**Background**

Pot-plant growers carry freshly potted plants from the potting line to rolling benches by hand, a slow job that leaves uneven rows. They need a stationary pot placing robot that takes a whole row from an infeed belt, sets it on the bench, moves the bench on and waters the row as it leaves. A small machine builder makes about 40 a year, each to order for one grower. It is a middle-priced machine: growers compare it with labour and expect ten years of service with ordinary spares.

**Goals**

- Place 400 rows an hour, 13 touching pots to a row, 15 kg in all.
- Shift alternate rows sideways by a set distance of up to 120 mm.
- Move the bench on row by row; a full bench needs up to 300 N.
- Hold the load still when power fails or the emergency stop is pressed.

**Constraints**

- Pots: 110 mm over the rim, 94 mm just below it, 80 mm at the base, 100 mm high, with the rim's lower edge 80 mm up. Plants rise up to 100 mm above the rim.
- Pots arrive in single file, 900 mm above the floor, across the bench's travel.
- Benches: 1710 mm wide, growing surface 735 mm high, flat sides from 700 to 780 mm.
- The whole machine adjusts 150 mm up or down for other sites.
- Headroom 2.8 m, moving parts included, at the highest setting. No more than 3.5 m across the bench line, doors shut.
- No more than 550 kg.
- 400 V three-phase, 1.5 kW; air at 6 bar; water at 3 bar.
- Warm, wet air, peat and spray every day.
- The emergency stop has two channels. The site fences front and rear, and its fence contacts join the same circuit.

# The design

**What one row asks for**

At 400 rows an hour I have 9 s a cycle, and I plan for 8. The row is 13 × 110 = 1430 mm long. It has to rise clear of the belt, cross to the bench and land upright.

A gantry could do this with a lift and a traverse on each side. That means two synchronised axes with their guides in peat and spray. I choose two short arms that swing over the top, because their only guides are sealed rotary bearings. With the pivot 1490 mm up and arms of 502 mm, the row leaves the belt 455 mm behind the pivot and lands 534 mm in front, a transfer of 989 mm.

**Two arms that must stay parallel**

A shaft straight from pivot to pivot would be simplest. But the fork hangs 612 mm below its beam, further than the arm is long, so it would strike that shaft. The link therefore runs under the bench, 447 mm above the floor, and a 10B chain in each column climbs to the pivot. Two separate motors would rack the beam as soon as one lagged.

I estimate beam, carriage, rods and fork at 34 kg and the two arms at 24 kg. With arms level, (15 + 34) × 9.81 × 0.502 = 241 N m, and the arms add 24 × 9.81 × 0.25 = 59 N m. Reaching 84°/s in 0.2 s with about 15 kg m² takes another 110 N m, so 410 N m at the arms. A 0.75 kW motor gives 5.1 N m; through 50:1, then 15 to 30 teeth, at 93%, that is 475 N m, with 710 N m for a short peak. Its own rotor, about 0.002 kg m², asks 0.002 × 100² × 7.3 = 146 N m more in the ramp, so the start takes 560 N m. Shared evenly, each chain pulls 237 / 0.076 = 3.1 kN.

The cross shaft carries up to 120 N m to the far side. A plain 30 mm bar over the 1640 mm between couplings would twist 0.031 rad, which is 7.8 mm at the arm tip. A 70 × 4 tube twists 0.0027 rad, or 0.7 mm. Turned couplings join it to 30 mm stubs. The torque reverses in every swing, so the sprockets sit on taper bushes and the stubs are bonded as well as keyed.

Each 50 mm pivot shaft runs in two flanged units, one on the column wall and one on a bolted bridge, with the chain wheel between them. The beam's load enters about 30 mm inboard of the wall bearing, so the overhang is small. If the control fails, a lever on each pivot meets polyurethane buffers one degree past the range. Absorbing 25 J in 5 mm peaks at 2 × 25 / 0.005 = 10 kN.

**Keeping the pots upright**

A free-hanging fork would swing at every stop and could not reach under the rims. I drive it. Its gearmotor stands on the right column and turns a 25 mm shaft through the hollow pivot. Inside the right arm an 08B chain runs to the beam over two equal 25-tooth sprockets, so while that motor stands still the fork keeps its attitude. At the arm tip the same 11 kg unit would add 11 × 9.81 × 0.502 = 54 N m to the swing.

Swivelled back 32° with a full row, the fork asks about 68 N m: 43 from the pots, 19 from the fork, 6 from the rods. The worm gearbox is rated at 90 N m, and at 45°/s the 32° takes 0.7 s.

The beam is an 80 × 40 × 3 tube, tall side upright. A carriage folded from 3 mm sheet runs along it on four acetal rollers, and adjustable acetal pads take the twist. A 40 mm air cylinder moves it 140 mm, and two nuts on a threaded rod shorten the stroke. Two 20 mm stainless rods carry the fork, a Z folded from 2.5 mm stainless sheet. Its 98 mm pockets pass the 94 mm pot body and leave 6 mm of ledge under each side of the rim.

**Parting the row from the queue**

Pots queue rim to rim, so I hold them at rim height, where they push. A small cylinder grips the fourteenth pot. The thirteen ahead run on to the row stop, which opens a gap of 90 mm for the fork's end. The row stop then draws back 30 mm. Both cylinders run at 2 bar, 63 N, to spare the pots.

**Moving and watering the bench**

Two 150 mm rubber wheels press on the bench's sides, their treads 1700 mm apart when free. Each spring is preloaded to 20 mm × 30 N/mm = 600 N, which levers down to 600 × 110 / 160 = 412 N at the wheel. The treads touch 151 mm inside the arms' pivots, so pushing forward presses them on harder: at 150 N a wheel, 412 + 150 × 151 / 160 = 554 N. That needs a friction of 0.27. Eight nozzles hang over the leaving rows, their lowest point 128 mm above the rims.

**Making forty a year**

Forty machines don't pay for patterns or press tools. The base is sawn tube, welded and galvanised. Columns are 3 mm folded shells, open outward so that chains and bearings can be reached. Plates are laser-cut, with threads tapped straight into them; solid shafts are made from C45 bar and ground. The belt's bed, guides and cheeks are stainless. Arms are closed casings with gaskets. Perforated guards stand beside the arms' sweep: their 10 mm round holes call for 20 mm to moving parts, and the beam's journals end 21 mm short. That last millimetre can't cover the tolerances of beam, columns and sheet, so the holes must shrink to 8 mm, which call for only 5 mm. Gearmotors, bearings, chains, cylinders, valves and switchgear are bought.

**Wires, air and service**

Controls sit in a cabinet on the right column. Leads to the left side run inside the two cross members. One black hose takes air tubes and switch leads in a loop round the pivot, along the right arm and in a second loop round its tip. The emergency stop drops two contactors, closes both drive brakes and vents the cylinders.

The base comes first, with the cross shaft lowered into its slots. Columns follow; they and the pivot bearings are lined up on one mandrel and pinned. Beam and arms are lowered between the columns as one unit, and the pivot shafts are pushed in from outside. Chains, fork drive, bench wheels, belt, spray bar and cabinet follow. Turnbuckles in both runs of each column's chain take up wear and set the arms parallel, with only the column covers off. The levelling chain has its own two, under the right arm's cover.

**Check against the brief**

- 400 rows an hour: met on paper. Return 2.3 s, parting 0.7, swivel in 0.8, carry 2.4, swivel out 0.8, bench 1.0, together 8.0 s or 450 an hour. The ramps need a test.
- 15 kg: met on estimated masses. The swing needs 300 of its rated 475 N m to hold the row and 560 of its 710 N m peak to start it; the swivel needs 68 of 90 N m.
- Sideways shift: met, 140 mm against 120.
- Bench push of 300 N: to be tested. Dry rubber gives more than the friction of 0.27 it needs; wet sides may not. If the wheels slip, they need stiffer springs.
- Load held: met for height and tilt. The swing brake holds 10 × 100 = 1000 N m against 300, the fork's 4 × 180 = 720 N m against 68. Missed sideways: with its cylinder vented, the carriage is held by friction alone and can be pushed along the beam. The cylinder needs a rod lock that a spring closes and air opens; it adds length, so its room on the carriage has to be worked out.
- Plants 100 mm above the rim: met, 128 mm free.
- Height: met, 200 mm either way against 150, in steps of 50, with the levelling feet between.
- Headroom: met. The rod tops pass at 2.29 m on the return, 2.51 m at the highest setting, under the 2.8 m allowed.
- Width: met, 3.15 m of 3.5 m with the belt drawn fully tight.
- Mass: estimated at 470 kg, which leaves 80 kg for the rod lock and for the wheel covers and side screens named below; to be weighed with them.
- 1.5 kW: to be tested for the drives, missed while the double socket is in use. Motor ratings add up to 1.47 kW at the shafts, but losses come on top when several run together. The start of a swing asks 0.75 × 560 / 475 = 0.88 kW and the belt 0.18 kW, which leaves 0.44 kW for losses and controls. The bench wheels' 2 × 0.18 = 0.36 kW would cut that to 0.08 kW, so the control keeps them still while the arms swing. The bench has a second of its own in the 8.0 s above. If the start still draws too much, its ramp must be longer. The double socket could take another 230 × 6 = 1380 W, so it must be dead while the drives run; the model has no contact for that yet.
- Wet service: seals and finishes chosen for it, life to be tested.
- Ten years with ordinary spares: not shown. Most wearing parts are catalogue items, but the life of bearings, chains and the welds of beam and arms has to be worked out for the growers' yearly hours.
- Two-channel stop with fence contacts: met. The button's two contacts and the fence's act on a two-channel relay, which drops two contactors in series.
- Price: not costed. Parts and hours have to be added up and set against the labour saved.

Some weak spots remain, and the first two I can't accept. The bench wheels are bare and make nips with the bench, so safety there rests on the site's fence. Each wheel needs a fixed cover, open only toward the bench, with a gap there too narrow for a finger. If it rides on the wheel's arm with a gap of 6 mm, its rear edge, 80 mm from the arm's pivot, stands only 6 − 5 × 80 / 160 = 3.5 mm clear while the next bench runs in, and a bench further off centre strikes it. How far the site's benches stand off centre, and a shape that lets them in, have to be worked out. The side guards end 150 mm below the pivot, and the fork's path under them is open from the sides, where the site has no fence. Fixed screens must close both sides and meet the fence; their weight and a safe opening for the pots have to be worked out. The fork is driven from the right end only, so its left end follows through the beam's twist. Another pot size needs another fork.

To the buyer: the model that follows doesn't have the screens, wheel covers, rod lock, 8 mm guard holes and the socket's contact yet, and they hold up its release.

design.py (build123d, millimetres) builds the pieces and their assembly, and ends with product, the parts list, where each made piece names the folder of its shop programs. Its other words: bodies: what moves as one, the first standing still; joins: how the copies of a body hold; joints: a tree, each at 0 in the pose drawn; stops: copies that meet at the end of a range; couples: gears, screws, belts and cables; springs: their two ends; cables: drawn only; order: each copy with the way it comes from, and how far; show: about six seconds of the product at work; yearly: how many are made in a year; spec: the ratings, loads, sizes and flows of such a product; drives: what moves each axis; tools: tool points with their payload. Part 1 of 6:

FILE: design.py
"""Swing-arm pot placing robot: two columns, two arms, a swivelling beam with a shifting fork, infeed belt, bench feed and spray bar."""

import functools
import math

from build123d import *

# "Out" is the distance from the middle of the bench, to either side. Angles about X count from +Y toward +Z.

LEFT, RIGHT = -1, 1
SIDES = (LEFT, RIGHT)
BASE = (Align.CENTER, Align.CENTER, Align.MIN)
PITCH = {4: 0.7, 5: 0.8, 6: 1, 8: 1.25, 10: 1.5, 12: 1.75, 14: 2, 16: 2}
CLEAR = {4: 4.5, 5: 5.5, 6: 6.6, 8: 9, 10: 11, 12: 13.5, 14: 16}
KEYS = {25: (8, 7, 4), 30: (8, 7, 4), 50: (14, 9, 5.5)}  # DIN 6885: width, height, depth in the shaft
CLINCH = {5: (8.7, 2, 6.4), 6: (11, 4, 8.7)}  # self-clinching nuts: body, height, shank
LEAD = 1  # chamfer on shaft ends and bores
RUNNING, END_THREAD = 0.04, 22  # play of a shaft in its bush, bearing or hub; depth of the M10 in a shaft's end

# Chains, ISO 606: pitch, roller, inner width, outer width, plate height, waist, tooth width
CHAIN_10B = (15.875, 10.16, 9.65, 16.6, 14.7, 11.8, 9.1)
CHAIN_08B = (12.7, 8.51, 7.75, 14.5, 11.8, 9.4, 7.2)
PINION_TEETH, WHEEL_TEETH, MAIN_LINKS = 15, 30, 154
LEVEL_TEETH, LEVEL_LINKS = 25, 104
# A turnbuckle in each run takes up two pitches of wear, and the pair sets the arms parallel. DIN 1479: thread, across flats, length; its first pin in either run
MAIN_BUCKLE, LEVEL_BUCKLE, BUCKLE_PITCHES = (12, 18, 55, (6, 21)), (8, 13, 35, (26, 17)), 9  # each main one comes down near the pinion at one end of the swing
# Taper bushes grip the shafts without play, since the torque reverses: large diameter, length, screw, the sprocket's hub
TAPER_1210, TAPER_1610, TAPER_2012, TAPER = (47.6, 25.4, 9.5, 60), (57.2, 25.4, 9.5, 76), (69.9, 31.8, 11.1, 90), 4


def pitch_radius(chain, teeth):
    return chain[0] / 2 / math.sin(math.pi / teeth)


def chain_centres(chain, first, second, links):
    """Distance between two sprockets that a closed chain of so many links spans."""
    step, centres = pitch_radius(chain, first) - pitch_radius(chain, second), links * chain[0] / 3
    for _ in range(20):
        lean = math.asin(step / centres)
        centres = (links - first * (0.5 + lean / math.pi) - second * (0.5 - lean / math.pi)) * chain[0] / 2 / math.cos(lean)
    return centres


def polar(radius, angle, about=(0, 0)):
    return (about[0] + radius * math.cos(math.radians(angle)), about[1] + radius * math.sin(math.radians(angle)))


# Axes
PIVOT_Z = 1490
ARM = chain_centres(CHAIN_08B, LEVEL_TEETH, LEVEL_TEETH, LEVEL_LINKS)
DROOP, TILT = 8, 32  # the arms below level, the fork swivelled back
ARM_ANGLE = 180 + DROOP
TIP_Y, TIP_Z = polar(ARM, ARM_ANGLE, (0, PIVOT_Z))
SWING, OVERRUN = (-4, 178), 1  # limit switches and buffers are met so far beyond the range
PICK = 177  # swing at which the pockets stand round the pots on the belt
SHIFT = 140
MAIN_CENTRES = chain_centres(CHAIN_10B, PINION_TEETH, WHEEL_TEETH, MAIN_LINKS)
SHAFT_Z = PIVOT_Z - MAIN_CENTRES

# Columns
COL_IN, COL_W, COL_T = 1043, 170, 3
COL_OUT, WALL_IN = COL_IN + COL_W, COL_IN + COL_T
COL_BOTTOM, COL_TOP = 230, 1640
COL_Y = {LEFT: (-225, 95), RIGHT: (-360, 200)}
LIP, LIP_HOLE, CAP_FLANGE, CAP_HOLE = 35, 22, 32, 20
COVER_T = 1.5
SLIM_SCREWS_Z, LIP_NOTCH = (375, 865, 1355), 16
LOUVRE_L, LOUVRE_W, LOUVRE_H, LOUVRE_PITCH, LOUVRE_ROWS, LOUVRE_TOP, LOUVRE_APART = 50, 12, 5, 39, 7, 1545, 74
WIDE_SCREWS_Z = (330, 560)
HOOD_OUT, HOOD_LAP, HOOD_SCREWS_Z = 1345, 32, (1390, 1590)
PLUG_AT, PEG_AT, PEG_OUT, COVER_GLAND_AT = (-220, 1120), (1095, 1015), 44, (-172, 1290)
SOCKET_OUT, SOCKET_Z, SOCKET_SCREWS = 1118, 805, 120
CONDUIT_D, CONDUIT_L, CONDUIT_OFF, CONDUIT_CLIP_Z = 16, 75, 22, 676
HOSE_BRACKET_AT, HOSE_EYE = (1064, 708), (36, 30)  # the eye stands out, and below the screw
HOSE_D, HOSE_EXIT = 22, (-185, 1572)
BENCH_EYES = [(y, 770) for y in (-300, -170, 140)]
AIR_UNIT_AT, DUMP_VALVE_AT, VALVES_AT, AIR_SCREWS, VALVE_SCREWS = (-260, 470), (-140, 470), (110, 430), 60, 80  # behind the lower cover
AIR_STUDS = [(y + k * apart / 2, z) for (y, z), apart in ((AIR_UNIT_AT, AIR_SCREWS), (DUMP_VALVE_AT, AIR_SCREWS), (VALVES_AT, VALVE_SCREWS)) for k in SIDES]
COLUMN_EARTH_Z = 420
SENSOR_BOX_AT, SENSOR_BOX_SCREWS = (-160, 1230), 70
GLAND_D, GLAND_HOLE, MAIN_GLANDS_AT, GLAND_OUT = 20, 20.5, [(-280, 600), (-235, 600)], 1140
FRONT_GLANDS_Z, REAR_GLANDS_Z = {LEFT: (330, 400, 470, 540), RIGHT: (470,)}, {LEFT: (), RIGHT: (330, 640, 700)}

# Base
RAIL_W, RAIL_H, RAIL_WALL, MEMBER_WALL, RAIL_Z = 60, 80, 4, 3, 320
RAIL_TOP = RAIL_Z + RAIL_H / 2
MOUNT_T, MOUNT_Z, MOUNT_SLOT = 12, (245, 560), 38
MOUNT_Y = {side: (front + 10, rear - 10) for side, (front, rear) in COL_Y.items()}
MOUNT_IN = COL_IN - MOUNT_T
RAIL_OUT = MOUNT_IN - RAIL_W / 2
RAIL_IN = MOUNT_IN - RAIL_W
MEMBER_Y, CABLE_WAY = (-185, 55), 25
COLUMN_BOLTS = {side: [(y, z) for y in (front + 50, rear - 50) for z in (272, 535)] for side, (front, rear) in COL_Y.items()}  # near the corners, where the wall is stiff
COLUMN_PINS = {side: [(front + 90, 535), (rear - 90, 272)] for side, (front, rear) in COL_Y.items()}
COLUMN_PIN, BEARING_PIN, BEARING_PINS = (8, 14), (6, 30), 126  # columns and pivot bearings are lined up on one mandrel through all four bores, then pinned
LEG_Y, SLEEVE_W, SLEEVE_H, LEG_W, LEG_WALL, LEG_TOP = (-800, 400), 60, 250, 50, 4, 590
PIN_Z, PIN_HOLE, LEG_STEP, LEG_HOLES = 370, CLEAR[12], 50, 9  # the height is set in steps, 200 up or down
LEG_PLAY, PINCH_Z, PINCH_W, PINCH_T = (SLEEVE_W - LEG_W) / 2 - LEG_WALL, 330, 36, 12  # a bolt presses each leg against its sleeve
RAIL_VENTS, RAIL_VENT_D = (LEG_Y[0] + 45, LEG_Y[1] - 45), 12  # for the zinc bath
FOOT_Z, FOOT_T, STEM_D, STEM_Z, SOLE_D, ANCHOR_HOLE = 70, 12, 16, (32, 125), 80, 14  # the levelling feet screw half a step up or down
LEG_Z = FOOT_Z + FOOT_T
LEG_HOLES_Z = [PIN_Z - LEG_Z + LEG_STEP * (k - LEG_HOLES // 2) for k in range(LEG_HOLES)]
LUG_Y, LUG_T, LUG_W = -185, 8, 50

# Flanged bearing units, ISO 3228: bore, length, width, bolt spacing, hole, flange, housing, height, inner ring, grub screw, its place
UCF210 = (50, 143, 143, 111, 16, 18, 40, 54.6, 62.5, 8, 46)
UCF206 = (30, 108, 108, 83, 12, 14, 31, 40.2, 39.7, 6, 35.5)
UCFL206 = (30, 148, 80, 117, 16, 14, 31, 40.2, 39.7, 6, 35.5)
UCFL204 = (20, 113, 60, 90, 12, 12, 25.5, 33.3, 28.2, 6, 29.2)

# Main drive
SHAFT_D, SHAFT_END, SHAFT_JOINT = 30, 1100, {LEFT: 890, RIGHT: 750}
TUBE_D, TUBE_WALL, COUPLING_D, COUPLING_L, SPIGOT_L, COUPLING_KEY = 70, 4, 80, 70, 8, 63  # 5 mm fillets; the chains' pull bends them through 20 MPa
GEARBOX_W, GEARBOX_OFFSET, GEARBOX_KEY = 110, 125, 100
GEARBOX_OUT = RAIL_IN - LUG_T
CHAIN_OUT, PINION_KEY, WHEEL_KEY = 1072, 32, 36
IEC80 = (156, 237, 120, 124, 98, 103, 45)  # IEC 80 B14: fins, length, flange, height and width of the terminal box, brake diameter and length
IEC63 = (122, 190, 90, 104, 80, 87, 38)  # IEC 63 B14
WORM_W, WORM_CENTRES, WORM_FLANGE, WORM_BOLTS, WORM_BORE, WORM_SHAFT = 92, 50, 80, 85, 25, 50  # worm gearbox, size 050
WORM_HUB, WORM_SLEEVE, WORM_KEY = 40, 100, 50
ENCODER_D, ENCODER_L, ENCODER_PLUG = 58, 40, (45, 25)  # on the fan cover; its plug stands so far out and along

# Pivots
PIVOT_D, PIVOT_BORE, INNER_D, PIVOT_START = 50, 28, 25, 932
PLATE_T, PLATE_HALF, PLATE_Y = 15, 135, (-168, 78)
BRIDGE_OUT, BRIDGE_HALF, BRIDGE_Y = 1155, 115, {LEFT: (-140, 74), RIGHT: (-140, 145)}
BRIDGE_FACE = BRIDGE_OUT + PLATE_T
SPACERS, SPACER_D, SPACER_BORE = [(-120, -70), (-120, 70), (50, -100), (50, 100)], 20, 12
BUSH_D, BUSH_L, BUSH_FLANGE, BUSH_T = 32, 20, 39, 3.5
LEVER_OUT, LEVER_T, STOP_LEVER_W, STOP_LEVER_HUB, FLATS, FLATS_PLAY = 1176, 20, 30, 90, 42, 0.3  # a lever on each pivot; each bears 10 kN at a buffer
PIVOT_END = LEVER_OUT + LEVER_T
LEVER_AT, LEVER_SWEEP = 180 + sum(SWING) / 2, (SWING[1] - SWING[0]) / 2 + OVERRUN  # it sweeps evenly about the front
BUFFER_R, BUFFER_D, BUFFER_L, BUFFER_PLATE, BUFFER_STUD = 100, 30, 20, 2.5, 12  # each takes 25 J in 5 mm
BLOCK_Y, BLOCK_Z, BLOCK_T, BLOCK_BOLTS = (39, 74), (65, 115), 30, [SPACERS[-1], (58, 77)]
SWITCH_R, SWITCH_GAP = 84, 3
SWITCH_ANGLES = [180 + k * (LEVER_SWEEP + math.degrees(math.asin(STOP_LEVER_W / 2 / SWITCH_R))) for k in SIDES]  # under the lever's leading edge
LEVEL_KEY, LONG_KEY = 25, 90
FORK_DRIVE_OUT, TORQUE_T, TORQUE_BOLTS = 1264, 6, [(125, -45), (125, 45)]
TORQUE_OUT = FORK_DRIVE_OUT + WORM_W / 2
CAP_D, CAP_T, CAM_R, CAM_T, CAM_SWITCH_R, CAM_SWITCH, OVERTILT = 40, 10, 90, 4, 80, 15, 5  # the switch lever covers both its switches until the fork overruns
INNER_START, INNER_END = 899, FORK_DRIVE_OUT + WORM_SLEEVE / 2 + CAP_T
CAM_SWITCHES = [polar(CAM_SWITCH_R, k * CAM_SWITCH) for k in SIDES]

# Guards
GUARD_OUT, GUARD_T, RIM_D, GUARD_R, GUARD_DROP = 1036.5, 3, 10, 590, 145
GUARD_SPACE, RIM_GAP = COL_IN - GUARD_OUT - GUARD_T / 2, 1
GUARD_NOSE, GUARD_TAIL, GUARD_KNEE, GUARD_SLOPE, GUARD_TAIL_ANGLE = 45, 60, 100, 21, 4
MESH_D, MESH_PITCH, MESH_ROW, MESH_MARGIN = 10, 15, 13, 16
GUARD_WINDOW = (-200, 80, -80, 105)
GUARD_SCREWS = [(y, z) for y in (-150, 66) for z in (-112, 122)]

# Arms
ARM_IN, ARM_OUT, ARM_W, ARM_END, ARM_CHAMFER = 890, 960, 165, 100, 47
ARM_RIM, ARM_T, ARM_FLANGE, ARM_COVER = 3, 5, 14, 2
ARM_FOAM, ARM_GAP = 1.5, 1  # the gasket is squeezed by a third
RIM_SCREW_AT = (24, 60)  # at nose and tail: from the middle, and from the cover; they close the drain holes
HUB_D, HUB_END, HUB_SCREW, HUB_KEY = 80, 985, 973, 50
PAD_T, PAD_L, PAD_W = 12, 100, 150
END_PLAY = 0.2
LEVEL_OUT = PIVOT_START - BUSH_T - END_PLAY - CHAIN_08B[6] / 2  # the levelling chain
ARM_EDGE = ARM_W / 2 - ARM_RIM - ARM_FLANGE / 2
ARM_SCREWS = [(u, t * ARM_EDGE) for u in (-40, 30, 245, ARM - 40) for t in (-1, 1)] + [(ARM_W / 2 - ARM_EDGE - ARM_END, 0)]
TIP_SCREWS = [(ARM + 40, -ARM_EDGE), (ARM + 40, ARM_EDGE), (ARM + ARM_END - ARM_W / 2 + ARM_EDGE, 0)]

# Beam and carriage, in the beam's frame: X along it, Y to the rear, Z up along the rods
BEAM_W, BEAM_H, BEAM_WALL, BEAM_END, BEAM_PLATE = 40, 80, 3, 862, 8
BEAM_VENT, VENT_D = (BEAM_END - 30, 0, -BEAM_H / 2), 4
JOURNAL_D, JOURNAL_END, COLLAR_D = 30, 1014, 55  # it ends 21 short of the guard
V_RING_GRIP, V_RING_LIP = 1.4, 1.2
COLLAR_END = LEVEL_OUT - CHAIN_08B[6] / 2 - 1
CAR_X, CAR_L, CAR_T, CAR_HALF, CAR_FRONT, CAR_BACK = -20, 1030, 3, 51, -62, 42
WINDOWS, WINDOW_PITCH, RUNG, WINDOW_Y, WINDOW_HALF = 14, 58, 6, (-40, 22), 32
ROLLER_X, ROLLER_D, ROLLER_FLANGE, ROLLER_L, ROLLER_PLAY, AXLE_D = 458, 40, 56, 53.2, 1, 16
AXLE_PLAY, ROLLER_SET = 0.2, 1  # each roller is set against the beam in slots
ROLLER_Z = BEAM_H / 2 + ROLLER_D / 2 + 0.05
EAR_T, EAR_GAP, EAR_L, EAR_H, CHEEK_H = 6, 54, 74, 24, 44
SLIDE_X, SLIDE_W, SLIDE_H, SLIDE_T, SLIDE_PLAY = 422, 30, 60, 8, 0.05  # pads on the beam's broad sides take the fork's twist
SLIDE_SCREWS, SLIDE_SEAT, SLIDE_BACK, BACKING_T = 44, (10.2, 3), 29, 10  # two set screws bring each pad up to the beam
ROD_X, ROD_Y, ROD_D, ROD_TOP, FORK_TOP = ROLLER_X, 100, 20, 280, -540
CLAMP_W, CLAMP_Z, CLAMP_END, CLAMP_SCREW, CLAMP_BOLTS, SLIT = 40, (-25, 45), 135, 122, (-10, 28), 2
CLAMP_LEVER_Z, CLAMP_THREAD = 28, 20
ANCHOR_X, ANCHOR_T, ANCHOR_Z, ANCHOR_BOLTS = (-660, -562), 8, (-58, 78), [(x, z) for x in (-645, -610) for z in (-46, 46)]
ANCHOR_FRONT, ANCHOR_R, STOP_EAR_X, STOP_EAR_HOLE = 10, 12, -585, (-642, 65)
STOP_Y, STOP_Z, STOP_L = 66, 8, 250  # the rod that sets the stroke
GUSSET_T, ROD_PIN_X = 8, -530
CYL_Y, CYL_D, CYL_L, CYL_CAP, CYL_REAR, CYL_ROD, CYL_STROKE = -54, 48, 400, 30, 5, 16, 250
CYL_BRIDGE_T, CYL_PORT, REEDS = 8, 16, (95, 95 + SHIFT)
GUIDE_W, GUIDE_WALL, GUIDE_L, GUIDE_X, GUIDE_UP = 25, 2, 170, 480, 12
BEAM_CLIP_AT, ARM_CLIPS = (790, -18), (30, 245)  # the clips of the hose
ROD_FOOT_L, ROD_FOOT_W, ROD_FOOT_T, ROD_FOOT_BOLTS = 150, 36, 6, 112
FORK_T, FORK_BACK, FORK_FOLD, FORK_HEEL, FORK_DROP, FORK_TIP = 2.5, 124, 79, 32, 72, -68
POCKETS, POCKET_PITCH, POCKET_D, POCKET_Y, PRONG = 13, 110, 98, -37, 12  # for pots of 110, which queue rim to rim and hang by their rims
PRONG_R = 1.5

# Cabinet
CAB_W, CAB_T, CAB_Y, CAB_Z = 330, 2, (-372, 208), (620, 1335)
CAB_OUT = COL_OUT + CAB_W
DOOR_FOAM, DOOR_GAP, DOOR_RIM, DOOR_SEAM = 6, 3.6, 18, 0.2  # the door's folded rim squeezes the gasket by 40%
DOOR_OUT = CAB_OUT + DOOR_GAP + DOOR_RIM
HINGES_Z, HINGE_T, HINGE_REACH, HINGE_SCREWS, HINGE_AXIS, DOOR_OPEN = (760, 1200), 3, 46, 36, (5, 5), 120
LOCKS_AT, LOCK_L, TONGUE_L, GASKET_INSET = [(CAB_Y[0] + LIP + 20, z) for z in HINGES_Z], 36, 36, (5, 20)
LOOP_CLIPS, LOOP_Z, LOOP_DROP = (1440, 100), 1000, 150  # the door's leads hang in a loop between a clip on the rear wall and one on the door
CAB_BOLTS_Z, CABLE_WINDOW = (655, 1300), (-82, 657, 300, 40)
STOP_BUTTON_AT, SELECTOR_AT, RESET_AT, BUTTON_HOLE = (1270, 1180), (1446, 1050), (1500, 995), 22.5
FRONT_SCREWS = [(x, 1110) for x in (1270, 1524)]
PANEL_W, PANEL_Z, PANEL_T, STANDOFF = 480, (690, 1290), 2.5, 15
PANEL_Y = sum(CAB_Y) / 2
PANEL_FACE = COL_OUT + CAB_T + STANDOFF + PANEL_T
PANEL_SCREWS = [(PANEL_Y + y, z) for y in (20 - PANEL_W / 2, PANEL_W / 2 - 20) for z in (PANEL_Z[0] + 20, PANEL_Z[1] - 20)]
DIN_L, DIN_SCREWS, DIN_Z = 440, 410, (1200, 990, 790)
SCREEN_Z, SCREEN_SCREWS, ISOLATOR_AT, MAINS_AT = 1180, (170, 115), (90, 1220), (1440, 130)
EARTH_AT, DOOR_EARTH_AT, PLUG_D, PLUG_L, PLUG_Y = (1400, 60), (60, 1080), 64, 130, -60
VENTS_AT, VENT_CUT, VENT_SCREWS, FAN_DEPTH = [(1400, 760), (1400, 1200)], 125, 142, 36  # fan and outlet in the rear wall

# Bench feed
FEED_PIVOT_Y, FEED_WHEEL, FEED_WHEEL_D, FEED_WHEEL_H, FEED_GIVE = -410, (925, -570), 150, 50, 5
FEED_AT = (FEED_WHEEL[0] - RAIL_OUT, FEED_WHEEL[1] - FEED_PIVOT_Y)
FEED_T, FEED_R, FEED_Z, FEED_ANCHOR_Z, FEED_POST_D, FEED_HUB_D, FEED_HUB_H = 6, 8, 700, 630, 40, 45, 46
FEED_TAIL, FEED_SEAT, SPRING_Y, SPRING_Z, SPRING_L, SPRING_D, SPRING_WIRE, SPRING_FREE = (80, 140), -14, 110, 668, 70, 36, 5, 90
SPRING_COILS, FEED_SLEEVE_L, WORM_COLLAR = 7, 59.6, 14

# Infeed belt
BELT_Y, BELT_Z, BELT_W, BELT_T, DRUM_D, DRUM_X, DRUM_L, DRUM_JOURNAL = 455, 900, 90, 2, 60, (-1480, 1420), 98, 20
DRUM_Z, BELT_X = BELT_Z - BELT_T - DRUM_D / 2, sum(DRUM_X) / 2
BED_W, BED_H, BED_T, BED_L = 110, 55, 3, 2820
CHEEK_T, CHEEK_L, CHEEK_SCREWS, CHEEK_SLOT, CHEEK_PULL = 5, 180, (95, 145), 40, 8
CHEEK_HEAD, NIP_GAP, NIP_L, NIP_SCREWS = (54, 60), 4, 112, [(68, -14), (68, 14)]  # cheeks and drum covers shut in the nips
CROWN, CROWN_LAND = 0.5, 40  # the drums centre the belt
GUIDE_T, GUIDE_Z, GUIDE_LIP, GUIDE_RAIL_L, GUIDE_SCREW_Z = 2, (872, 922), 17, 2520, 880
GUIDE_SPACE, GUIDE_SPACER_D, GUIDE_FLARE = 5, 16, (150, 7)  # with none, one or two spacers a side the lips stand 80, 90 or 100 apart
GUIDE_OUT = BED_W / 2 + GUIDE_SPACE + GUIDE_T
GUIDE_SCREWS = [side * x for side in SIDES for x in (250, 800, 960, 1200)]
GATE_SCREWS, ROW_STOP_SCREWS = GUIDE_SCREWS[1:3], GUIDE_SCREWS[5:7]
TUBE_CLIPS_X, TUBE_CLIP_Z, TUBE_CLIP = (-930, -670, -170, 330, 880, 1020), 862, (10, 14)  # they keep tubes and cable above the bench
SUPPORT_OUT, SUPPORT_W, SUPPORT_Z, SUPPORT_END = 1070, 40, 800, 535
SADDLE_T, SADDLE_L, SADDLE_TOP, SADDLE_SCREW_Z = 4, 60, 870, 858
# Gate and row stop hold the pots by their rims, where the queue pushes. The gate grips the pot behind the last one counted
GATE_X, GATE_Z, GATE_STROKE, GATE_GRIP, GATE_STAND, GATE_SPACER_BORE, GATE_HALF, BRACKET_T = -880, 980, 30, 12, 20, 8, 24, 3
POT_PAD_D, POT_PAD_T, POT_PAD_OUT, GATE_BOLTS = 60, 15, 7, [(-11, -11), (11, 11)]
ANVIL_HALF, ANVIL_Z, ANVIL_LEAN = 50, (930, 1000), 6  # opposite the gate; it leans in to the rims
COUNTER_X, COUNTER_Z = -750, 942
ROW_STOP_X = CAR_X + POCKETS * POCKET_PITCH / 2 + GATE_STROKE + POT_PAD_T + POT_PAD_OUT  # its cylinder's face; the pad draws back before the fork comes in

# Spray bar
POST_W, POST_FRONT, POST_TOP = 40, -750, 1207
POST_X, POST_Y = -MOUNT_IN - POST_W / 2, POST_FRONT + POST_W / 2
PIPE_D, PIPE_WALL, PIPE_Z, PIPE_X, PIPE_PLUG = 25, 1.5, 1040, (-965, 955), 62
PIPE_Y = POST_FRONT + PIPE_D / 2
STRAP_T, STRAP_H, STRAP_SCREWS, PIPE_BLOCK_T = 4, 42, (-1012, -982), POST_W - PIPE_D
EDGE_EYE_AT, EDGE_LUG_OUT = (-665, 770), 1039  # it finds a new bench's front edge, just past the wheels
NOZZLES = [-628 + 210 * k for k in range(8)]
TEE_X, TEE_ANGLE, TEE_L = -796, 43, 130
PIPE_HOLES = [(x, 7) for x in NOZZLES] + [(TEE_X, 13)]
HANGERS, HANGER_DROP, SPLASH_T, SPLASH_LEAN = (-770, 925), 65, 1.5, -29
NEAR_SPLASH = [(-98, -149), (98, -149), (98, -6), (58, 16), (-58, 16), (-98, -6)]
FAR_SPLASH = [(-145, -275), (25, -275), (80, -175), (80, 16), (-145, 16)]
SPLASH_STEP, SPLASH_STEP_AT = 15, -140  # the far plate is cranked toward the bench
STAY_X, STAY_T, STAY_TOP, STAY_Z = -110, 15, 24, 1190


# Sketches and features that many pieces share

def folded(points, t, r=None):
    """Section of a sheet of thickness t along a line through its middle, bent with the inside radius r."""
    r, line = r or t, [Vector(*p) for p in points]
    ways = [(b - a).normalized() for a, b in zip(line, line[1:])]
    normals = [Vector(-w.Y, w.X) for w in ways]
    mitres = [normals[0], *((a + b) / (1 + a.dot(b)) for a, b in zip(normals, normals[1:])), normals[-1]]
    with BuildSketch(mode=Mode.PRIVATE) as section:
        with BuildLine():
            Polyline(*(p + m * t / 2 for p, m in zip(line, mitres)), *(p - m * t / 2 for p, m in zip(line[::-1], mitres[::-1])), close=True)
        make_face()
        for p, m, a, b in zip(line[1:], mitres[1:], ways, ways[1:]):
            inward = m * math.copysign(t / 2, a.cross(b).Z)
            fillet(section.vertices().sort_by_distance(p + inward)[0], r)
            fillet(section.vertices().sort_by_distance(p - inward)[0], r + t)
    return section.sketch


def outline(points, r=0):
    """A flat outline through points, its corners rounded by r."""
    with BuildSketch(mode=Mode.PRIVATE) as shape:
        with BuildLine():
            Polyline(*points, close=True)
        make_face()
        if r:
            fillet(shape.vertices(), r)
    return shape.sketch


def patch(x0, x1, y0, y1, r=0):
    return outline([(x0, y0), (x1, y0), (x1, y1), (x0, y1)], r)


def tube_section(w, h, wall):
    with BuildSketch(mode=Mode.PRIVATE) as section:
        RectangleRounded(w, h, 2 * wall)
        RectangleRounded(w - 2 * wall, h - 2 * wall, wall, mode=Mode.SUBTRACT)
    return section.sketch


def turned(*steps, bore=0, lead=LEAD):
    """Half section of a turned piece from (diameter, from, to) steps, with chamfered ends, on the XZ plane."""
    rim = [(d / 2, z) for d, *span in steps for z in span]
    (r0, z0), (r1, z1) = rim[0], rim[-1]
    rim = [(r0 - lead, z0), (r0, z0 + lead), *rim[1:-1], (r1, z1 - lead), (r1 - lead, z1)]
    inside = [(bore / 2 + lead / 2, z1), (bore / 2, z1 - lead / 2), (bore / 2, z0 + lead / 2), (bore / 2 + lead / 2, z0)] if bore else [(0, z1), (0, z0)]
    return Plane.XZ * outline(rim + inside)


def holes(points, way, d, depth, point=False):
    """Holes from points along way; a blind one ends in the drill's point."""
    places = [Plane(origin=p, z_dir=way) for p in points]
    add([Solid.make_cylinder(d / 2, depth, place) for place in places], mode=Mode.SUBTRACT)
    if point:
        add([Solid.make_cone(d / 2, 0, 0.3 * d, place.offset(depth)) for place in places], mode=Mode.SUBTRACT)


def tapped(points, way, d, depth):
    """Blind threads, drilled three pitches deeper."""
    holes(points, way, d, depth)
    holes(points, way, d - PITCH[d], depth + 3 * PITCH[d], point=True)


def centre_hole(z):
    """DIN 332, for the tailstock, in the upper end of a shaft along Z."""
    add(Solid.make_cone(4 * math.tan(math.radians(30)), 0, 4, Plane(origin=(0, 0, z), z_dir=(0, 0, -1))), mode=Mode.SUBTRACT)


def through(points, d, t):
    """Holes through a flat piece that lies on z = 0."""
    holes([(x, y, -1) for x, y in points], (0, 0, 1), d, t + 2)


def square(spacing):
    return [(x * spacing / 2, y * spacing / 2) for x in SIDES for y in SIDES]


def keyseat(d, start, end):
    """A round-ended keyseat toward +X in a shaft along Z."""
    width, _, depth = KEYS[d]
    with BuildSketch(Plane.YZ.offset(d / 2 - depth), mode=Mode.PRIVATE) as seat:
        with Locations((0, (start + end) / 2)):
            SlotOverall(end - start, width, rotation=90)
    extrude(seat.sketch, amount=2 * depth, mode=Mode.SUBTRACT)


def key_top(d):
    return d / 2 - KEYS[d][2] + KEYS[d][1]


def keyway(d, start, end):
    """A broached keyway toward +X in a bore along Z."""
    extrude(Pos(0, 0, start) * patch(0, key_top(d) + 0.3, -KEYS[d][0] / 2, KEYS[d][0] / 2), amount=end - start, dir=(0, 0, 1), mode=Mode.SUBTRACT)


X, Y, Z = Vector(1, 0, 0), Vector(0, 1, 0), Vector(0, 0, 1)
ALONG_Y = Plane(origin=(0, 0, 0), x_dir=X, z_dir=-Y)  # sketches in x and z


# Base

def make_side_rail():
    with BuildPart() as rail:
        extrude(Pos(0, LEG_Y[0] + SLEEVE_W / 2, 0) * (ALONG_Y * tube_section(RAIL_W, RAIL_H, RAIL_WALL)), amount=LEG_Y[1] - LEG_Y[0] - SLEEVE_W, dir=Y)
        holes([(-RAIL_W / 2, y, 0) for y in MEMBER_Y], X, CABLE_WAY, RAIL_W)
        holes([(0, y, RAIL_H / 2) for y in RAIL_VENTS], -Z, RAIL_VENT_D, RAIL_H)
    return rail.part


def make_cross_member():
    with BuildPart() as member:
        extrude(Plane.YZ * tube_section(RAIL_W, RAIL_H, MEMBER_WALL), amount=RAIL_IN, both=True)
    return member.part


def make_leg_sleeve():
    with BuildPart() as sleeve:
        extrude(tube_section(SLEEVE_W, SLEEVE_W, LEG_WALL), amount=SLEEVE_H)
        holes([(-SLEEVE_W / 2, 0, PIN_Z - COL_BOTTOM)], X, PIN_HOLE, SLEEVE_W)
        holes([(0, SLEEVE_W / 2, PINCH_Z - COL_BOTTOM)], -Y, CLEAR[12], LEG_WALL)
    return sleeve.part


def make_pinch_pad():
    with BuildPart() as pad:
        with BuildSketch():
            RectangleRounded(PINCH_W, PINCH_W, 4)
        extrude(amount=PINCH_T)
        through([(0, 0)], 12, PINCH_T)
    return pad.part


def make_leg():
    with BuildPart() as leg:
        extrude(tube_section(LEG_W, LEG_W, LEG_WALL), amount=LEG_TOP - LEG_Z)
        holes([(-LEG_W / 2, 0, z) for z in LEG_HOLES_Z], X, PIN_HOLE, LEG_W)
    return leg.part


def make_foot():
    with BuildPart() as foot:
        with BuildSketch():
            RectangleRounded(LEG_W, LEG_W, 2 * LEG_WALL)
        extrude(amount=FOOT_T)
        through([(0, 0)], STEM_D, FOOT_T)
    return foot.part


def mounting_plate(side):
    with BuildPart() as plate:
        with BuildSketch():
            add(patch(*MOUNT_Y[side], *MOUNT_Z, 10))
            with Locations((0, (SHAFT_Z + MOUNT_Z[1] + MOUNT_SLOT) / 2)):  # the cross shaft drops in from above
                SlotCenterToCenter(MOUNT_Z[1] + MOUNT_SLOT - SHAFT_Z, MOUNT_SLOT, rotation=90, mode=Mode.SUBTRACT)
            add(patch(MOUNT_Y[side][0] + 45, -80, RAIL_TOP + 25, MOUNT_Z[1] - 50, 15), mode=Mode.SUBTRACT)
        extrude(amount=MOUNT_T, dir=Z)
        through(COLUMN_BOLTS[side], 12, MOUNT_T)
        through(COLUMN_PINS[side], COLUMN_PIN[0], MOUNT_T)
        through([(y, SHAFT_Z + z) for y, z in square(UCF206[3])], 10, MOUNT_T)
        through([(y, RAIL_Z) for y in MEMBER_Y], CABLE_WAY + 1, MOUNT_T)
    return plate.part


def make_left_mounting_plate():
    return mounting_plate(LEFT)


def make_right_mounting_plate():
    return mounting_plate(RIGHT)


def make_torque_lug():
    with BuildPart() as lug:
        with BuildSketch():
            add(patch(-LUG_W / 2, LUG_W / 2, RAIL_TOP - SHAFT_Z, 0))
            Circle(LUG_W / 2)
        extrude(amount=LUG_T, dir=Z)
        through([(0, 0)], CLEAR[12], LUG_T)
    return lug.part


# Columns and cabinet: a folded shell with two lips, closed by a cap at each end

def shell_section(side, width, span, t):
    front, rear, far = span[0] + t / 2, span[1] - t / 2, side * (width - t / 2)
    return folded([(far, span[0] + LIP), (far, front), (side * t / 2, front), (side * t / 2, rear), (far, rear), (far, span[1] - LIP)], t)


def lip_points(span, heights):
    return [(y, z) for y in (span[0] + LIP_HOLE, span[1] - LIP_HOLE) for z in heights]


def pivot_pins(z=0):
    return [(0, z + k * BEARING_PINS / 2) for k in SIDES]


def column_wall_holes(side):
    wall = lambda points, d: holes([(0, y, z) for y, z in points], X * side, d, COL_T)
    wall(COLUMN_BOLTS[side], CLEAR[12])
    wall([(0, SHAFT_Z)], SHAFT_D + 20)
    wall([(y, RAIL_Z) for y in MEMBER_Y], CABLE_WAY + 5)
    wall([(0, PIVOT_Z)], PIVOT_D + 16)
    wall([(y, PIVOT_Z + z) for y, z in square(UCF210[3])], CLEAR[14])
    wall([(y, PIVOT_Z + z) for y, z in GUARD_SCREWS], CLEAR[8])
    wall(COLUMN_PINS[side], COLUMN_PIN[0])
    wall(pivot_pins(PIVOT_Z), BEARING_PIN[0])
    for y, way, heights in zip(COL_Y[side], (Y, -Y), (FRONT_GLANDS_Z[side], REAR_GLANDS_Z[side])):
        for z in heights:
            holes([(side * (GLAND_OUT - COL_IN), y, z)], way, GLAND_HOLE, COL_T)
    holes([(side * (GLAND_OUT - COL_IN), COL_Y[side][1], COLUMN_EARTH_Z)], -Y, CLEAR[6], COL_T)


def make_slim_column():
    span = COL_Y[LEFT]
    with BuildPart() as column:
        extrude(Pos(0, 0, COL_BOTTOM + COL_T) * shell_section(LEFT, COL_W, span, COL_T), amount=COL_TOP - COL_BOTTOM - 2 * COL_T, dir=Z)
        column_wall_holes(LEFT)
        holes([(-COL_W, y, z) for y, z in lip_points(span, SLIM_SCREWS_Z)], X, CLINCH[6][2], COL_T)
        extrude(Plane.YZ.offset(-COL_W) * patch(0, span[1] - LIP + LIP_NOTCH, PIVOT_Z - BRIDGE_HALF - 4, COL_TOP), amount=COL_T, dir=X, mode=Mode.SUBTRACT)  # lets the bridge pass
        holes([(0, SENSOR_BOX_AT[0], SENSOR_BOX_AT[1] + z * SENSOR_BOX_SCREWS / 2) for z in SIDES], -X, 5, COL_T)
        holes([(COL_IN - SOCKET_OUT, span[0], SOCKET_Z + z * SOCKET_SCREWS / 2) for z in SIDES], Y, CLEAR[5], COL_T)
        holes([(COL_IN - SOCKET_OUT, span[0], CONDUIT_CLIP_Z)], Y, CLINCH[5][2], COL_T)
        holes([(COL_IN - HOSE_BRACKET_AT[0], span[0], HOSE_BRACKET_AT[1])], Y, CLINCH[6][2], COL_T)
    return column.part


def make_wide_column():
    span = COL_Y[RIGHT]
    with BuildPart() as column:
        extrude(Pos(0, 0, COL_BOTTOM + COL_T) * shell_section(RIGHT, COL_W, span, COL_T), amount=COL_TOP - COL_BOTTOM - 2 * COL_T, dir=Z)
        column_wall_holes(RIGHT)
        holes([(COL_W, y, z) for y, z in lip_points(span, WIDE_SCREWS_Z)], -X, CLINCH[6][2], COL_T)
        holes([(COL_W, y, z) for y, z in lip_points(span, CAB_BOLTS_Z)], -X, CLEAR[8], COL_T)
        for y, way in zip(span, (Y, -Y)):
            holes([(COL_W - HOOD_LAP / 2 - 4, y, z) for z in HOOD_SCREWS_Z], way, CLINCH[6][2], COL_T)
        holes([(0, *HOSE_EXIT)], X, HOSE_D + 6, COL_T)
        holes([(0, *p) for p in (PLUG_AT, *MAIN_GLANDS_AT)], X, GLAND_HOLE, COL_T)
        holes([(PEG_AT[0] - COL_IN, span[0], PEG_AT[1])], Y, CLEAR[10], COL_T)
        holes([(0, *p) for p in BENCH_EYES], X, 12, COL_T)
        holes([(0, *p) for p in AIR_STUDS], X, 5, COL_T)
    return column.part


def cap(width, depth, t, screw=None):
    """Lies on z = 0 from x = 0 to width; its flange hangs between the shell's lips."""
    tongue = depth / 2 - LIP - 1
    with BuildPart() as lid:
        with BuildSketch():
            add(patch(0, width, -depth / 2, depth / 2, 2 * t))
            add(patch(width - 3 * t, width, -tongue - t, tongue + t), mode=Mode.SUBTRACT)  # bend reliefs
        extrude(amount=t, dir=Z)
        extrude(ALONG_Y * folded([(width - 3 * t, t / 2), (width - t / 2, t / 2), (width - t / 2, t - CAP_FLANGE)], t), amount=tongue, both=True)
        if screw:
            holes([(width, 0, t - CAP_HOLE)], -X, screw, t)
    return lid.part


def make_slim_cap():
    return cap(COL_W, COL_Y[LEFT][1] - COL_Y[LEFT][0], COL_T, CLINCH[6][2])


def make_wide_cap():
    return cap(COL_W, COL_Y[RIGHT][1] - COL_Y[RIGHT][0], COL_T, CLINCH[6][2])


def make_cabinet_top():
    return cap(CAB_W, CAB_Y[1] - CAB_Y[0], CAB_T)


def make_cabinet_floor():
    with BuildPart() as floor:
        add(make_cabinet_top())
        through([(MAINS_AT[0] - COL_OUT, PANEL_Y - MAINS_AT[1])], GLAND_HOLE, CAB_T)
        through([(EARTH_AT[0] - COL_OUT, PANEL_Y - EARTH_AT[1])], CLEAR[6], CAB_T)
    return floor.part


SLIM_Y = sum(COL_Y[LEFT]) / 2
SLIM_COVER = (-COL_Y[LEFT][1] + 6, -COL_Y[LEFT][0] - 6, COL_BOTTOM + 3, COL_TOP - 3)  # seen from outside
SLIM_SCREWS = lip_points(COL_Y[LEFT], SLIM_SCREWS_Z) + [(SLIM_Y, COL_BOTTOM + CAP_HOLE), (SLIM_Y, COL_TOP - CAP_HOLE)]
LOUVRES = [(-SLIM_Y + k * LOUVRE_APART / 2, LOUVRE_TOP - row * LOUVRE_PITCH) for k in SIDES for row in range(LOUVRE_ROWS)]
LOWER_SCREWS = lip_points(COL_Y[RIGHT], WIDE_SCREWS_Z) + [(sum(COL_Y[RIGHT]) / 2, COL_BOTTOM + CAP_HOLE)]
HINGE_SCREWS_Z = [z + k * HINGE_SCREWS / 2 for z in HINGES_Z for k in SIDES]
SCREEN_POINTS = [(PANEL_Y + a * SCREEN_SCREWS[0] / 2, SCREEN_Z + b * SCREEN_SCREWS[1] / 2) for a in SIDES for b in SIDES]


def louvre_hood():
    """Open along its lower edge, falling to the other three sides."""
    half, low, high = LOUVRE_L / 2, -LOUVRE_W / 2, LOUVRE_W / 2
    with BuildPart(mode=Mode.PRIVATE) as hood:
        extrude(Plane.YZ * outline([(low, 0), (high, 0), (low, LOUVRE_H)]), amount=half, both=True)
        extrude(ALONG_Y * outline([(-half, 0), (half, 0), (half - LOUVRE_H, LOUVRE_H), (LOUVRE_H - half, LOUVRE_H)]), amount=LOUVRE_W, both=True, mode=Mode.INTERSECT)
    return hood.part


def make_louvred_cover():
    hood = louvre_hood()
    with BuildPart() as cover:
        extrude(patch(*SLIM_COVER), amount=COVER_T, dir=Z)
        through([(-y, z) for y, z in SLIM_SCREWS], CLEAR[6], COVER_T)
        through([(-COVER_GLAND_AT[0], COVER_GLAND_AT[1])], GLAND_HOLE, COVER_T)
        with Locations([(x, y, COVER_T) for x, y in LOUVRES]):
            add(hood)
        with Locations(LOUVRES):
            add(hood, mode=Mode.SUBTRACT)
    return cover.part


def make_lower_cover():
    with BuildPart() as cover:
        extrude(patch(COL_Y[RIGHT][0] + 6, COL_Y[RIGHT][1] - 6, COL_BOTTOM + 3, CAB_Z[0] - 2, 4), amount=COVER_T, dir=Z)
        through(LOWER_SCREWS, CLEAR[6], COVER_T)
    return cover.part


def make_drive_hood():
    front, rear = COL_Y[RIGHT]
    t, lap, face = COVER_T, COL_OUT - HOOD_LAP, HOOD_OUT - COVER_T / 2
    with BuildPart() as hood:
        extrude(Pos(0, 0, CAB_Z[1] + 1) * folded([(lap, front - t / 2), (face, front - t / 2), (face, rear + t / 2), (lap, rear + t / 2)], t), amount=COL_TOP - 3 * t - CAB_Z[1] - 1, dir=Z)
        extrude(Pos(0, front + 2 * t, 0) * (ALONG_Y * folded([(face, COL_TOP - 4 * t), (face, COL_TOP - t / 2), (COL_OUT + 1, COL_TOP - t / 2)], t)), amount=rear - front - 4 * t, dir=Y)
        holes([(COL_OUT - HOOD_LAP / 2 - 4, front - t, z) for z in HOOD_SCREWS_Z], Y, CLEAR[6], rear - front + 2 * t)
        with BuildSketch(Plane.YZ.offset(HOOD_OUT)):  # cooling air for the fork motor
            with Locations((front + 100, PIVOT_Z + 20)):
                with GridLocations(70, 18, 2, 8):
                    SlotOverall(55, 6)
        extrude(amount=-t, mode=Mode.SUBTRACT)
    return hood.part


def make_cabinet():
    with BuildPart() as cabinet:
        extrude(Pos(0, 0, CAB_Z[0] + CAB_T) * shell_section(RIGHT, CAB_W, CAB_Y, CAB_T), amount=CAB_Z[1] - CAB_Z[0] - 2 * CAB_T, dir=Z)
        holes([(0, y, z) for y, z in lip_points(COL_Y[RIGHT], CAB_BOLTS_Z)], X, CLEAR[8], CAB_T)
        holes([(0, y, z) for y, z in PANEL_SCREWS], X, CLEAR[6], CAB_T)
        holes([(x - COL_OUT, CAB_Y[0], z) for x, z in FRONT_SCREWS], Y, CLINCH[5][2], CAB_T)
        holes([(LOOP_CLIPS[0] - COL_OUT, CAB_Y[1], LOOP_Z)], -Y, 5, CAB_T)
        holes([(DOOR_OUT - HINGE_REACH - COL_OUT, CAB_Y[1], z) for z in HINGE_SCREWS_Z], -Y, CLINCH[5][2], CAB_T)
        for x, z in VENTS_AT:
            extrude(Pos(x - COL_OUT, CAB_Y[1], z) * (ALONG_Y * patch(-VENT_CUT / 2, VENT_CUT / 2, -VENT_CUT / 2, VENT_CUT / 2, 3)), amount=CAB_T, dir=-Y, mode=Mode.SUBTRACT)
            holes([(x - COL_OUT + u, CAB_Y[1], z + v) for u, v in square(VENT_SCREWS)], -Y, CLEAR[5], CAB_T)
        holes([(x - COL_OUT, CAB_Y[0], z) for x, z in (STOP_BUTTON_AT, SELECTOR_AT, RESET_AT)], Y, BUTTON_HOLE, CAB_T)
        with BuildSketch(Plane.YZ):
            with Locations(CABLE_WINDOW[:2]):
                SlotOverall(*CABLE_WINDOW[2:])
        extrude(amount=CAB_T, mode=Mode.SUBTRACT)
    return cabinet.part


def make_cabinet_door():
    """A pan whose rim stands on the middle of the gasket; its four corners are welded shut."""
    t, edge = CAB_T, CAB_T - DOOR_RIM
    wide, high = (end - start - sum(GASKET_INSET) for start, end in (CAB_Y, CAB_Z))
    centre = Pos(PANEL_Y, sum(CAB_Z) / 2)
    with BuildPart() as door:
        for plane, span, length in ((ALONG_Y, wide, high), (Plane.YZ, high, wide)):
            section = folded([(-span / 2, edge), (-span / 2, t / 2), (span / 2, t / 2), (span / 2, edge)], t)
            extrude(centre * (plane * section), amount=(length - 3 * t) / 2, both=True)
        with BuildSketch(Plane.XY.offset(edge)):  # below the bends the rim runs on into the corners
            with Locations(centre):
                with GridLocations(wide, 0, 2, 1):
                    Rectangle(t, high - t - 2 * DOOR_SEAM)
                with GridLocations(0, high, 1, 2):
                    Rectangle(wide - t - 2 * DOOR_SEAM, t)
        extrude(amount=DOOR_RIM - 2 * t)
        through(SCREEN_POINTS, CLEAR[5], CAB_T)
        through([(LOOP_CLIPS[1], LOOP_Z)], 5, CAB_T)
        through([(CAB_Y[1] - HINGE_REACH, z) for z in HINGE_SCREWS_Z], CLINCH[5][2], CAB_T)
        through([DOOR_EARTH_AT], CLEAR[6], CAB_T)
        through([ISOLATOR_AT, (PANEL_Y, SCREEN_Z), *LOCKS_AT], BUTTON_HOLE, CAB_T)
    return door.part


def make_door_gasket():
    with BuildPart() as gasket:
        with BuildSketch():
            for inset, mode in zip(GASKET_INSET, (Mode.ADD, Mode.SUBTRACT)):
                add(patch(CAB_Y[0] + inset, CAB_Y[1] - inset, CAB_Z[0] + inset, CAB_Z[1] - inset, 4), mode=mode)
        extrude(amount=DOOR_FOAM, dir=Z)
    return gasket.part


def make_gear_panel():
    with BuildPart() as panel:
        extrude(patch(PANEL_Y - PANEL_W / 2, PANEL_Y + PANEL_W / 2, *PANEL_Z, 5), amount=PANEL_T, dir=Z)
        through(PANEL_SCREWS, CLEAR[6], PANEL_T)
        through([(PANEL_Y + k * DIN_SCREWS / 2, z) for z in DIN_Z for k in SIDES], CLINCH[5][2], PANEL_T)
    return panel.part


def make_hose_bracket():
    with BuildPart() as bracket:
        extrude(Plane.YZ * folded([(-BRACKET_T / 2, 16), (-BRACKET_T / 2, -HOSE_EYE[1]), (-60, -HOSE_EYE[1])], BRACKET_T), amount=20, both=True)
        holes([(0, 0, 0)], -Y, CLEAR[6], BRACKET_T)
        holes([(0, -HOSE_EYE[0], -HOSE_EYE[1] - BRACKET_T)], Z, 25, 2 * BRACKET_T)
    return bracket.part


# Main drive and pivots

def make_cross_shaft():
    with BuildPart() as shaft:
        with BuildSketch(Plane.XY.offset(-SHAFT_JOINT[LEFT])):
            Circle(TUBE_D / 2)
            Circle(TUBE_D / 2 - TUBE_WALL, mode=Mode.SUBTRACT)
        extrude(amount=sum(SHAFT_JOINT.values()))
    return shaft.part


def shaft_stub(side):
    with BuildPart() as shaft:
        revolve(turned((SHAFT_D - RUNNING, SHAFT_JOINT[side], SHAFT_END)), Axis.Z)
        for span in STUB_SEATS[side]:
            keyseat(SHAFT_D, *span)
    return shaft.part


def make_drive_shaft():
    return shaft_stub(RIGHT)


def make_left_stub():
    return shaft_stub(LEFT)


def centred(at, length):
    return (at - length / 2, at + length / 2)


PINION_SEAT, WHEEL_SEAT = (SHAFT_END - PINION_KEY - 3, SHAFT_END - 3), (SHAFT_END - WHEEL_KEY, SHAFT_END)
COUPLING_SEAT = {side: centred(joint + COUPLING_L / 2, COUPLING_KEY) for side, joint in SHAFT_JOINT.items()}
GEARBOX_SEAT = centred(GEARBOX_OUT - GEARBOX_W / 2, GEARBOX_KEY)
STUB_SEATS = {LEFT: [COUPLING_SEAT[LEFT], PINION_SEAT], RIGHT: [COUPLING_SEAT[RIGHT], GEARBOX_SEAT, PINION_SEAT]}
HUB_SEAT = (PIVOT_START - KEYS[PIVOT_D][0], PIVOT_START + 1 + HUB_KEY)  # open at the shaft's end
LEVEL_SEAT = (INNER_START + 4, INNER_START + 4 + LEVEL_KEY)
FORK_DRIVE_SEAT = centred(FORK_DRIVE_OUT, LONG_KEY)
JOURNAL_SEAT = (COLLAR_END + 2, COLLAR_END + 2 + LEVEL_KEY)
TIP_SEAT = (JOURNAL_END - 16, JOURNAL_END + 8)  # a groove for the tip bearing's grub screw. The left one is only run up to its floor, so that this journal floats


def make_shaft_coupling():
    with BuildPart() as coupling:
        revolve(turned((TUBE_D - 2 * TUBE_WALL - 0.3, -SPIGOT_L, 0), (COUPLING_D, 0, COUPLING_L), bore=SHAFT_D), Axis.Z)
        keyway(SHAFT_D, -SPIGOT_L, COUPLING_L)
        holes([(COUPLING_D / 2, 0, COUPLING_L / 2)], -X, 8, COUPLING_D / 2 - key_top(SHAFT_D))
    return coupling.part


def pivot_seats():
    """Keyseats for arm and chain wheel, and four flats for the stop lever."""
    keyseat(PIVOT_D, *HUB_SEAT)
    keyseat(PIVOT_D, *WHEEL_SEAT)
    with BuildSketch(Plane.XY.offset(LEVER_OUT), mode=Mode.PRIVATE) as waste:
        Circle(PIVOT_D)
        Rectangle(FLATS, FLATS, mode=Mode.SUBTRACT)
    extrude(waste.sketch, amount=LEVER_T, mode=Mode.SUBTRACT)


def make_left_pivot_shaft():
    with BuildPart() as shaft:
        revolve(turned((PIVOT_D - RUNNING, PIVOT_START, PIVOT_END)), Axis.Z)
        pivot_seats()
    return shaft.part


def make_hollow_pivot_shaft():
    with BuildPart() as shaft:
        revolve(turned((PIVOT_D - RUNNING, PIVOT_START, PIVOT_END), bore=BUSH_D), Axis.Z)
        revolve(Plane.XZ * patch(PIVOT_BORE / 2, BUSH_D / 2, PIVOT_START + BUSH_L + 1, PIVOT_END - BUSH_L - 1), Axis.Z)  # the bar's own bore stays between the seats of the bushes
        pivot_seats()
    return shaft.part


def make_inner_shaft():
    with BuildPart() as shaft:
        revolve(turned((INNER_D - RUNNING, INNER_START, INNER_END)), Axis.Z)
        keyseat(INNER_D, *LEVEL_SEAT)
        keyseat(INNER_D, *FORK_DRIVE_SEAT)
        tapped([(0, 0, INNER_END)], -Z, 10, END_THREAD)
    return shaft.part


def make_bearing_plate():
    with BuildPart() as plate:
        with BuildSketch():
            add(patch(*PLATE_Y, -PLATE_HALF, PLATE_HALF, 12))
            add(patch(PLATE_Y[0] + 25, -85, -45, 45, 15), mode=Mode.SUBTRACT)
        extrude(amount=PLATE_T, dir=Z)
        through([(0, 0)], PIVOT_D + 16, PLATE_T)
        through(square(UCF210[3]), 14, PLATE_T)
        through(SPACERS, 10, PLATE_T)
        through(pivot_pins(), BEARING_PIN[0], PLATE_T)
        through(GUARD_SCREWS, 8, PLATE_T)
    return plate.part

def bridge(side):
    with BuildPart() as plate:
        front, rear = BRIDGE_Y[side]
        extrude(outline([(front, -90), (-30, -BRIDGE_HALF), (rear, -BRIDGE_HALF), (rear, BRIDGE_HALF), (-30, BRIDGE_HALF), (front, 90)], 15), amount=PLATE_T, dir=Z)
        through([(0, 0)], PIVOT_D + 16, PLATE_T)
        through(square(UCF210[3]), 14, PLATE_T)
        through(SPACERS, CLEAR[10], PLATE_T)
        through(pivot_pins(), BEARING_PIN[0], PLATE_T)
        through([(BLOCK_BOLTS[1][0], k * BLOCK_BOLTS[1][1]) for k in SIDES], 10, PLATE_T)
        if side == LEFT:
            through([polar(SWITCH_R, a) for a in SWITCH_ANGLES], 12, PLATE_T)
        else:
            through(TORQUE_BOLTS, 10, PLATE_T)
    return plate.part


def make_left_bridge():
    return bridge(LEFT)


def make_right_bridge():
    return bridge(RIGHT)


def spacer(d, bore, length):
    with BuildPart() as sleeve:
        Cylinder(d / 2, length, align=BASE)
        through([(0, 0)], bore, length)
    return sleeve.part


def make_bridge_spacer():
    return spacer(SPACER_D, SPACER_BORE, BRIDGE_OUT - WALL_IN - PLATE_T)


def make_torque_spacer():
    return spacer(SPACER_D, SPACER_BORE, TORQUE_OUT - BRIDGE_FACE)


def make_guard_spacer():
    return spacer(SPACER_D, CLEAR[8], GUARD_SPACE)


def make_switch_lever():
    """A sector that the end bolt clamps, at any angle, on the inner shaft's end."""
    half = CAM_SWITCH + TILT / 2 + OVERTILT
    with BuildPart() as lever:
        with BuildSketch():
            with BuildLine():
                CenterArc((0, 0), CAM_R, -half, 2 * half)
                Polyline(polar(CAM_R, half), (0, 0), polar(CAM_R, -half))
            make_face()
            Circle(CAP_D / 2)
        extrude(amount=CAM_T, dir=Z)
        through([(0, 0)], CLEAR[10], CAM_T)
    return lever.part


LEVER_SCREW = Vector(*polar(1, 90 - LEVER_AT))  # its set screw stands on the upper flat


def make_stop_lever():
    with BuildPart() as lever:
        with BuildSketch():
            Circle(STOP_LEVER_HUB / 2)
            add(patch(0, BUFFER_R + BUFFER_D / 2, -STOP_LEVER_W / 2, STOP_LEVER_W / 2))
        extrude(amount=LEVER_T, dir=Z)
        with BuildSketch():
            Circle((PIVOT_D + FLATS_PLAY) / 2)
            Rectangle(FLATS + FLATS_PLAY, FLATS + FLATS_PLAY, rotation=-LEVER_AT, mode=Mode.INTERSECT)
        extrude(amount=LEVER_T, mode=Mode.SUBTRACT)
        holes([(BUFFER_R, -STOP_LEVER_W / 2, LEVER_T / 2)], Y, 8, STOP_LEVER_W)
        holes([Z * LEVER_T / 2], LEVER_SCREW, 8, STOP_LEVER_HUB)
    return lever.part


def make_stop_block():
    with BuildPart() as block:
        extrude(patch(*BLOCK_Y, *BLOCK_Z), amount=BLOCK_T, dir=Z)
        through(BLOCK_BOLTS, CLEAR[10], BLOCK_T)
    return block.part


def make_lever_cap():
    return spacer(CAP_D, INNER_D + 0.3, CAP_T)


def worm_bolts(about=(0, 0)):
    return [polar(WORM_BOLTS / 2, 45 + 90 * k, about) for k in range(4)]


def make_torque_plate():
    with BuildPart() as plate:
        (y, z) = TORQUE_BOLTS[1]
        extrude(outline([(-50, -50), (y + 20, -z - 20), (y + 20, z + 20), (-50, 50)], 15), amount=TORQUE_T, dir=Z)
        through([(0, 0)], 46, TORQUE_T)
        through(worm_bolts(), CLEAR[8], TORQUE_T)
        through(TORQUE_BOLTS, CLEAR[10], TORQUE_T)
        through(CAM_SWITCHES, 12, TORQUE_T)
    return plate.part


# Guards

def guard_arcs():
    """The middle line of the rim, counterclockwise from the knee: centre, radius, first and last angle of each arc."""
    tail = polar(GUARD_R - GUARD_TAIL, GUARD_TAIL_ANGLE)
    nose_angle = 180 + math.degrees(math.asin((GUARD_DROP - GUARD_NOSE) / (GUARD_R - GUARD_NOSE)))
    on_slope = polar(GUARD_KNEE - GUARD_TAIL, 90 + GUARD_SLOPE, tail)
    knee_z = GUARD_KNEE - GUARD_DROP
    knee = (on_slope[0] - (on_slope[1] - knee_z) / math.tan(math.radians(GUARD_SLOPE)), knee_z)
    return [(knee, GUARD_KNEE, -90, GUARD_SLOPE - 90), (tail, GUARD_TAIL, GUARD_SLOPE - 90, GUARD_TAIL_ANGLE),
            ((0, 0), GUARD_R, GUARD_TAIL_ANGLE, nose_angle), (polar(GUARD_R - GUARD_NOSE, nose_angle), GUARD_NOSE, nose_angle, 270)]
